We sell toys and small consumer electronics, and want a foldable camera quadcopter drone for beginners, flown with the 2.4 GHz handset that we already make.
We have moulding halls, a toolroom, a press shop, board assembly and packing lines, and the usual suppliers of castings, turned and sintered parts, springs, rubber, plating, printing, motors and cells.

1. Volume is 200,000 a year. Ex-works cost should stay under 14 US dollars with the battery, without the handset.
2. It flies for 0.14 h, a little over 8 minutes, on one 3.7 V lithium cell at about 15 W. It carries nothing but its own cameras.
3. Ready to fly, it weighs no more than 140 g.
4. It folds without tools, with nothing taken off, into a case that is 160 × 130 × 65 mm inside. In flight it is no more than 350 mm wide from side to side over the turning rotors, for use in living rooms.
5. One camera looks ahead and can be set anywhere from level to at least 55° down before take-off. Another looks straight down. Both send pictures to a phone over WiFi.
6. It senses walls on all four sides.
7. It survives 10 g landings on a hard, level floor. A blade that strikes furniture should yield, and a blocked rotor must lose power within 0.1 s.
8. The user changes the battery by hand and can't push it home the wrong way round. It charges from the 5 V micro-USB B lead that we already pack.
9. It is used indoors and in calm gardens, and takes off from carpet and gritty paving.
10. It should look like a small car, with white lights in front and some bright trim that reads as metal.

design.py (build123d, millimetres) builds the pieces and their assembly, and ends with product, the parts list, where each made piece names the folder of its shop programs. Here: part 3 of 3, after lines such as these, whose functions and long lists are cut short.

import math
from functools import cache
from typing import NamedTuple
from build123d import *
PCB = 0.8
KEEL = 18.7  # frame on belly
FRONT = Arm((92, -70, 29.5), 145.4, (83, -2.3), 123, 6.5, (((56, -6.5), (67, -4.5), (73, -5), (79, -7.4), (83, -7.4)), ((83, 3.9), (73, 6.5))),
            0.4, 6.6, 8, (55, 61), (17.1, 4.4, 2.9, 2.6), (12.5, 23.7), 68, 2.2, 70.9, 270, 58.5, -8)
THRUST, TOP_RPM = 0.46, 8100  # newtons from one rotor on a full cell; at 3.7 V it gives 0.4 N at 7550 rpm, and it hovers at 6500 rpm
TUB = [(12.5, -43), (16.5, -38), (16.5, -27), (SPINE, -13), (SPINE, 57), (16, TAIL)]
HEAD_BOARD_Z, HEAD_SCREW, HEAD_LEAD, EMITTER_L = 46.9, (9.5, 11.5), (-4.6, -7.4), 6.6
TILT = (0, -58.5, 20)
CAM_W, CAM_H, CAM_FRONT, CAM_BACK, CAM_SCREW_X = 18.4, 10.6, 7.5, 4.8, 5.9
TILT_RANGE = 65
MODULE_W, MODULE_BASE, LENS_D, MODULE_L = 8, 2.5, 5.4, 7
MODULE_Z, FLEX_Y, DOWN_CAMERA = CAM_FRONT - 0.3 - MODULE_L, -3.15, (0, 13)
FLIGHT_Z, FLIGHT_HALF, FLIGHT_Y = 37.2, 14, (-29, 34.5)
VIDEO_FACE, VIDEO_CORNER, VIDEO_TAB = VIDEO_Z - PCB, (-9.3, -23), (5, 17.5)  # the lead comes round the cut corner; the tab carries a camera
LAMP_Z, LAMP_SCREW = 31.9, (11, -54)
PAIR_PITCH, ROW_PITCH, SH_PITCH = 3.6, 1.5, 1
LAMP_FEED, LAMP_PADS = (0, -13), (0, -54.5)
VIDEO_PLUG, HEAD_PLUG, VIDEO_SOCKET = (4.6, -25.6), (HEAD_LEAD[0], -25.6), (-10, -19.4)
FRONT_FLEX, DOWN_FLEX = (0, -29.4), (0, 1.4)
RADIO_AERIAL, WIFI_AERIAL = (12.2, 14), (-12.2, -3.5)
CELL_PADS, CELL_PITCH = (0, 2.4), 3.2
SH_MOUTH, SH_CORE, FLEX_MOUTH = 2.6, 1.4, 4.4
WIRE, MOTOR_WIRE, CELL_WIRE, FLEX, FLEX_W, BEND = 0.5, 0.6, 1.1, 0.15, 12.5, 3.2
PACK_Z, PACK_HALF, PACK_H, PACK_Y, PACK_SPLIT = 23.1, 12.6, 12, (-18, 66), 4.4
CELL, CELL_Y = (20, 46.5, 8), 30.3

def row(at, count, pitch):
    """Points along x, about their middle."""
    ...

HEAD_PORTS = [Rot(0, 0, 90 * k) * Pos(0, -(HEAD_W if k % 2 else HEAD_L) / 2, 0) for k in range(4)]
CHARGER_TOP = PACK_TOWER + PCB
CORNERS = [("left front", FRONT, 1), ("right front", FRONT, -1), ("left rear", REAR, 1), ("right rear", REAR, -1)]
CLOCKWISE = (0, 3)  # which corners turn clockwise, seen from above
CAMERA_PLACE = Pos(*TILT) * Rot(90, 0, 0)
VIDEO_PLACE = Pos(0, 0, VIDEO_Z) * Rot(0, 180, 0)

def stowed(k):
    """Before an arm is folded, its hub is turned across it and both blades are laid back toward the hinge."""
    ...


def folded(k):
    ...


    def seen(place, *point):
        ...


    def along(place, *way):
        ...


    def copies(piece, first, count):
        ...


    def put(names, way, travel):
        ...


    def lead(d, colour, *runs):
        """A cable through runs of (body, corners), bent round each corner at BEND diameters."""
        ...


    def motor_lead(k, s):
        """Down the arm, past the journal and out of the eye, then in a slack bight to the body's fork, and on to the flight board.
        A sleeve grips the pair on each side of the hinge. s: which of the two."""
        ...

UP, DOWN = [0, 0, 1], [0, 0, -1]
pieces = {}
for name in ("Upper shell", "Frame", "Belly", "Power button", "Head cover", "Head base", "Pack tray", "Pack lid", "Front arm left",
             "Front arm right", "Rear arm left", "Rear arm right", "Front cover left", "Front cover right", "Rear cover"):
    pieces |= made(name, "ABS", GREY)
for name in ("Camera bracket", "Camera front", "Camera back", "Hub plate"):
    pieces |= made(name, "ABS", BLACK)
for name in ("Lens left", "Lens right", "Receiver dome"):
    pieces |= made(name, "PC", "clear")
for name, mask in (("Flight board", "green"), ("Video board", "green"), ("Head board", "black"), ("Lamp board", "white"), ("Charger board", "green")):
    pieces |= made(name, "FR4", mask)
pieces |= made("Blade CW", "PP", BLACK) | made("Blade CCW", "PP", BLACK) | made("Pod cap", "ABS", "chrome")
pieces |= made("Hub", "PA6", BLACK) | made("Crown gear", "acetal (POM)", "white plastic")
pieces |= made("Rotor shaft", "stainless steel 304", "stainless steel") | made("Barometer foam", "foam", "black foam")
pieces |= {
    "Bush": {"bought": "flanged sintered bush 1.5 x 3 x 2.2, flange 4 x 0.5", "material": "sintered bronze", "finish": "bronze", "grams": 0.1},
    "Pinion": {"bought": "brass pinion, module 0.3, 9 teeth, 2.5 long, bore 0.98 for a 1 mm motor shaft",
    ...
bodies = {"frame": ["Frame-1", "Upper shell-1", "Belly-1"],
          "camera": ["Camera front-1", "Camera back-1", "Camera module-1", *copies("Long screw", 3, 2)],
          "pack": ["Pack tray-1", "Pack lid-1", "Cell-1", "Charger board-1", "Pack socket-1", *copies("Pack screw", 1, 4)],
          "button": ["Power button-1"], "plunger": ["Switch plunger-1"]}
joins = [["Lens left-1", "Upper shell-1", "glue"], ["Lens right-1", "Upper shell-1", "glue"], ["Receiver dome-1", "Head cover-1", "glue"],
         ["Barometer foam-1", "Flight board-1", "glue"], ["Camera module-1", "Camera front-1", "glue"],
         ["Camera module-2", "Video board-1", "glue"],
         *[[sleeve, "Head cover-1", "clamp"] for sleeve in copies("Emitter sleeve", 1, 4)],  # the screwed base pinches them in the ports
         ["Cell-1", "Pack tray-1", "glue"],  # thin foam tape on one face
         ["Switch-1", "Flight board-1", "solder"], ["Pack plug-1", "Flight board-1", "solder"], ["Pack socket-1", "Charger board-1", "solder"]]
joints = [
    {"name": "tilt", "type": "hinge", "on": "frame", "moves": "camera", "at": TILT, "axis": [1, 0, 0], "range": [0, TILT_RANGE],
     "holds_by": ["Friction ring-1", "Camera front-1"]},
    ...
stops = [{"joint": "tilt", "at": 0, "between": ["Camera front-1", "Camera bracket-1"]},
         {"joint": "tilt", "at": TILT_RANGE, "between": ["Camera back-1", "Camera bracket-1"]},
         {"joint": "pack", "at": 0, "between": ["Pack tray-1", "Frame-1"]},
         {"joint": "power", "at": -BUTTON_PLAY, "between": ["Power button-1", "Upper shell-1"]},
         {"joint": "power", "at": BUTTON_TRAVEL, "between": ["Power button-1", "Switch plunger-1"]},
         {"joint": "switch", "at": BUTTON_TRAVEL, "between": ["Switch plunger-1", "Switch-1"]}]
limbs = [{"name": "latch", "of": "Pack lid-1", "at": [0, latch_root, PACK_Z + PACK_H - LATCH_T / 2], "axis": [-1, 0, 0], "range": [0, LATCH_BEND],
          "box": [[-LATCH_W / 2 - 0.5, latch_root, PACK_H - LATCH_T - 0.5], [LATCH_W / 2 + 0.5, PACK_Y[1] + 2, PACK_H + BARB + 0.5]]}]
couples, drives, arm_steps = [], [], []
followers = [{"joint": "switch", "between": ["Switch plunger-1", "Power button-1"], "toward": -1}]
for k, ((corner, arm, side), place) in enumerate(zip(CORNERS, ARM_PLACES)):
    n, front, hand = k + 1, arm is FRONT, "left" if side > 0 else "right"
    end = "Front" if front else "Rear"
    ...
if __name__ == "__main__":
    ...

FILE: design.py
    order = [
        {"put": ["Upper shell-1"]}, put(["Lens left-1", "Lens right-1", "Power button-1"], DOWN, 20),
        {"group": "head", "steps": [
            {"put": ["Head cover-1"]}, put("Receiver dome-1", UP, 4),
            {"group": "head board", "steps": [{"put": ["Head board-1"]},
                                              *[put(f"Emitter sleeve-{n}", along(port, 0, -1, 0), 6) for n, port in enumerate(HEAD_PORTS, 1)]]},
            put("@head board", DOWN, 8), put("Head base-1", DOWN, 6)]},
        put("@head", UP, 6), put(copies("Long screw", 1, 2), DOWN, 22),
        {"group": "flight board", "steps": [{"put": ["Flight board-1"]}, put(["Switch-1", "Switch plunger-1"], UP, 3), put("Pack plug-1", DOWN, 3),
                                            put("Barometer foam-1", UP, 3)]},
        put("@flight board", DOWN, 12), put("Lamp board-1", DOWN, 5), put(copies("Short screw", 17, 6), DOWN, 12),
        *arm_steps, put(["@left front arm", "@right front arm"], DOWN, 22), put(["Lead sleeve-2", "Lead sleeve-4"], DOWN, 6),
        # The rear leads go through the frame's windows and reach 70 mm beyond: all eight are soldered to the open flight board before the frame goes on.
        {"group": "chassis", "steps": [{"put": ["Frame-1"]}, put(["@left rear arm", "@right rear arm"], DOWN, 25)]}, put("@chassis", DOWN, 8),
        put([*copies("Body screw", 1, 2), *copies("Body screw", 5, 2)], DOWN, 25), put(["Lead sleeve-6", "Lead sleeve-8"], DOWN, 6),
        {"group": "video", "steps": [{"put": ["Video board-1"]}, put("Camera module-2", DOWN, 5)]},
        put("@video", DOWN, 10), put(copies("Short screw", 23, 2), DOWN, 10),
        {"group": "camera", "steps": [
            {"put": ["Camera bracket-1"]}, put("Friction ring-1", [-1, 0, 0], 4), put("Friction ring-2", [1, 0, 0], 4),
            {"group": "camera front", "steps": [{"put": ["Camera front-1"]}, put("Camera module-1", [0, 1, 0], 10)]},
            put("@camera front", [0, -1, 0], 10), put("Camera back-1", [0, 1, 0], 18), put(copies("Long screw", 3, 2), [0, 1, 0], 20)]},
        put("@camera", DOWN, 5), put(copies("Body screw", 7, 2), DOWN, 25),
        # The video lead and the front camera's flex are plugged in now. No lead is tied to the belly.
        put("Belly-1", DOWN, 12), put([*copies("Body screw", 3, 2), *copies("Body screw", 9, 2)], DOWN, 18),
        {"group": "pack", "steps": [
            {"put": ["Pack tray-1"]}, {"group": "charger", "steps": [{"put": ["Charger board-1"]}, put("Pack socket-1", UP, 3)]},
            put("@charger", UP, 5), put("Cell-1", UP, 6), put("Pack lid-1", UP, 12), put(copies("Pack screw", 1, 4), DOWN, 8)]},
        put("@pack", [0, 1, 0], 90)]

    # Supply rails. VBAT: the cell, 3.7 V, 4.2 A in hover and 8 A at full throttle, by the cell's leads, the charger board's 10 A fuse and the blade
    # connector to the flight board. VSW: VBAT behind the power latch, 0.4 A, to the video board and the lamps.
    # +3V3: the flight board's regulator, 0.1 A, to the processor, inertial sensor, barometer, radio and head.
    # The video board makes its own 3.3, 2.8 and 1.2 V, 0.3 A, for the cameras' flexes.
    # Each motor, 1.9 A at full throttle and 7 A if blocked, has a low-side MOSFET and a 20 milliohm shunt on the flight board, and two 30 AWG leads.
    # Red and white are plus. Seen from its shaft, a red and blue motor turns clockwise and a white and black one anticlockwise;
    # the crown gear reverses this, so the clockwise rotors take the white and black motors.
    # An amplifier on each shunt gives 0.4 V an ampere; the processor reads the mean of the front and of the rear pair, and ramps the throttle.
    # The head reports by I2C and the video board by a serial link, over four cores each; the head's plug has five ways, so the two can't be swapped.
    # On the power button, the handset's stop command or a lost link, or after 50 ms of a blocked rotor (a pair over 4.5 A, or over twice
    # what its throttle asks), the processor turns all four gates off.
    deck, cores = FLIGHT_Z + PCB, ("red", "black", "yellow", "white")
    mouth, core_z = VIDEO_PLUG[1] - SH_MOUTH, deck + SH_CORE
    cables = [motor_lead(k, s) for k in range(4) for s in (-1, 1)]
    socket = seen(VIDEO_PLACE, VIDEO_SOCKET[0], VIDEO_SOCKET[1] - SH_MOUTH, PCB + SH_CORE)
    for colour, (x, _), (u, v, w) in zip(cores, row(VIDEO_PLUG, 4, SH_PITCH), row(socket, 4, SH_PITCH)):  # to the video board, with 20 mm of slack
        cables.append(lead(WIRE, colour, ("frame", [(x, mouth, core_z), (x, mouth - 4.5, core_z), (x, mouth - 4.5, 29), (x, mouth - 11, 29),
                                                    (x, mouth - 11, 24), (u + 1.5, v - 6.5, 24), (u + 1.5, v - 6.5, w), (u, v - 2, w), (u, v, w)])))
    for colour, (x, _), (u, v) in zip(cores, row(HEAD_PLUG, 4, SH_PITCH), row(HEAD_LEAD, 4, ROW_PITCH)):  # from the head
        over = core_z + 3.4
        cables.append(lead(WIRE, colour, ("frame", [(u, v, HEAD_BOARD_Z), (u, v, over), (x, mouth - 2.4, over), (x, mouth - 2.4, core_z), (x, mouth, core_z)])))
    for colour, (x, y), (u, v) in zip(cores, row(LAMP_FEED, 2, PAIR_PITCH), row(LAMP_PADS, 2, PAIR_PITCH)):  # to the lamps
        cables.append(lead(WIRE, colour, ("frame", [(x, y, deck), (x, y, deck + 3), (x / 3, y - 8, deck + 3), (x / 3, mouth - 3, deck + 2.5),
                                                    (u, v, LAMP_Z + 3.5), (u, v, LAMP_Z + PCB)])))
    for (x, y, z), s in (((*RADIO_AERIAL, deck), 1), (seen(VIDEO_PLACE, *WIFI_AERIAL, PCB), -1)):  # quarter-wave aerials
        run = z + s * 2.3
        cables.append(lead(WIRE, "white", ("frame", [(x, y, z), (x, y, run), (x + 1.8, y - s * 5, run), (x + 1.8, y - s * 29, run)])))
    flex_z, nose = VIDEO_FACE - 0.9, TUB[0][1]
    cables += [lead(FLEX, "orange", ("camera", [seen(CAMERA_PLACE, 0, FLEX_Y, z) for z in (MODULE_Z, -CAM_BACK - 0.3)]),
                    ("frame", [(0, nose - 8, TILT[2] - 1), (0, nose - 7.5, TILT[2] + 3), (0, nose - 3.5, TILT[2] + 3),  # slack for the tilt
                               (0, nose - 2.5, KEEL - 0.75), (0, nose + 3, KEEL - 0.75),
                               (0, FRONT_FLEX[1] - 6, flex_z), (0, FRONT_FLEX[1] - FLEX_MOUTH, flex_z)])),
               lead(FLEX, "orange", ("frame", [(0, DOWN_CAMERA[1] - MODULE_W / 2, flex_z + 0.6), (0, DOWN_FLEX[1] + FLEX_MOUTH, flex_z)]))]
    for d, colour, (x, y) in zip((CELL_WIRE, WIRE, CELL_WIRE), ("red", "white", "black"), row(CELL_PADS, 3, CELL_PITCH)):  # the cell and its thermistor
        foot = PACK_Z + CHARGER_TOP
        cables.append(lead(d, colour, ("pack", [(x, CELL_Y - CELL[1] / 2, foot + 4), (x, y, foot + 4), (x, y, foot)])))

    def spun(turns):
        return {f"{corner} rotor": 360 * turns * (-1 if k in CLOCKWISE else 1) for k, (corner, _, _) in enumerate(CORNERS)}

    packed = {joint: turn + spun(6).get(joint, 0) for k in range(4) for joint, turn in stowed(k).items()}
    front_pair, rear_pair = folded(0) | folded(1), folded(2) | folded(3)
    show = [{"light": True, "move": spun(3) | {"tilt": TILT_RANGE}, "seconds": 1.4, "steady": True},
            {"move": spun(6) | {"tilt": 0}, "seconds": 1.4, "steady": True},
            {"move": packed, "seconds": 0.6}, {"move": rear_pair, "seconds": 0.7}, {"move": front_pair, "seconds": 0.7},
            {"move": dict.fromkeys(front_pair, 0), "seconds": 0.6}, {"move": dict.fromkeys(rear_pair, 0), "seconds": 0.6},
            {"move": dict.fromkeys(packed, 0) | spun(6), "seconds": 0.5}]

    product = {
        "name": "L21 folding camera quadcopter", "yearly": 200000, "pieces": pieces, "bodies": bodies, "joins": joins, "joints": joints,
        "stops": stops, "limbs": limbs, "followers": followers, "couples": couples, "drives": drives, "cables": cables, "order": order,
        "balances": True, "tools": [{"on": "Camera front-1", "at": seen(CAMERA_PLACE, 0, 0, CAM_FRONT), "payload_kg": 0}],
        "show": show,
        "spec": {"grams": 120,
                 "size": [250, 240, 55],
                 "volts": 3.7, "watts": 15, "run_hours": 0.14,
                 "loads": [*[{"on": hub_copy, "newtons": THRUST, "way": UP} for hub_copy in ("Hub-1", "Hub-3")],  # the right side is alike
                           {"on": "Front cover left-1", "at": [*FRONT.rotor[:2], 0], "newtons": 3, "way": UP}]}}  # a landing at 10 g
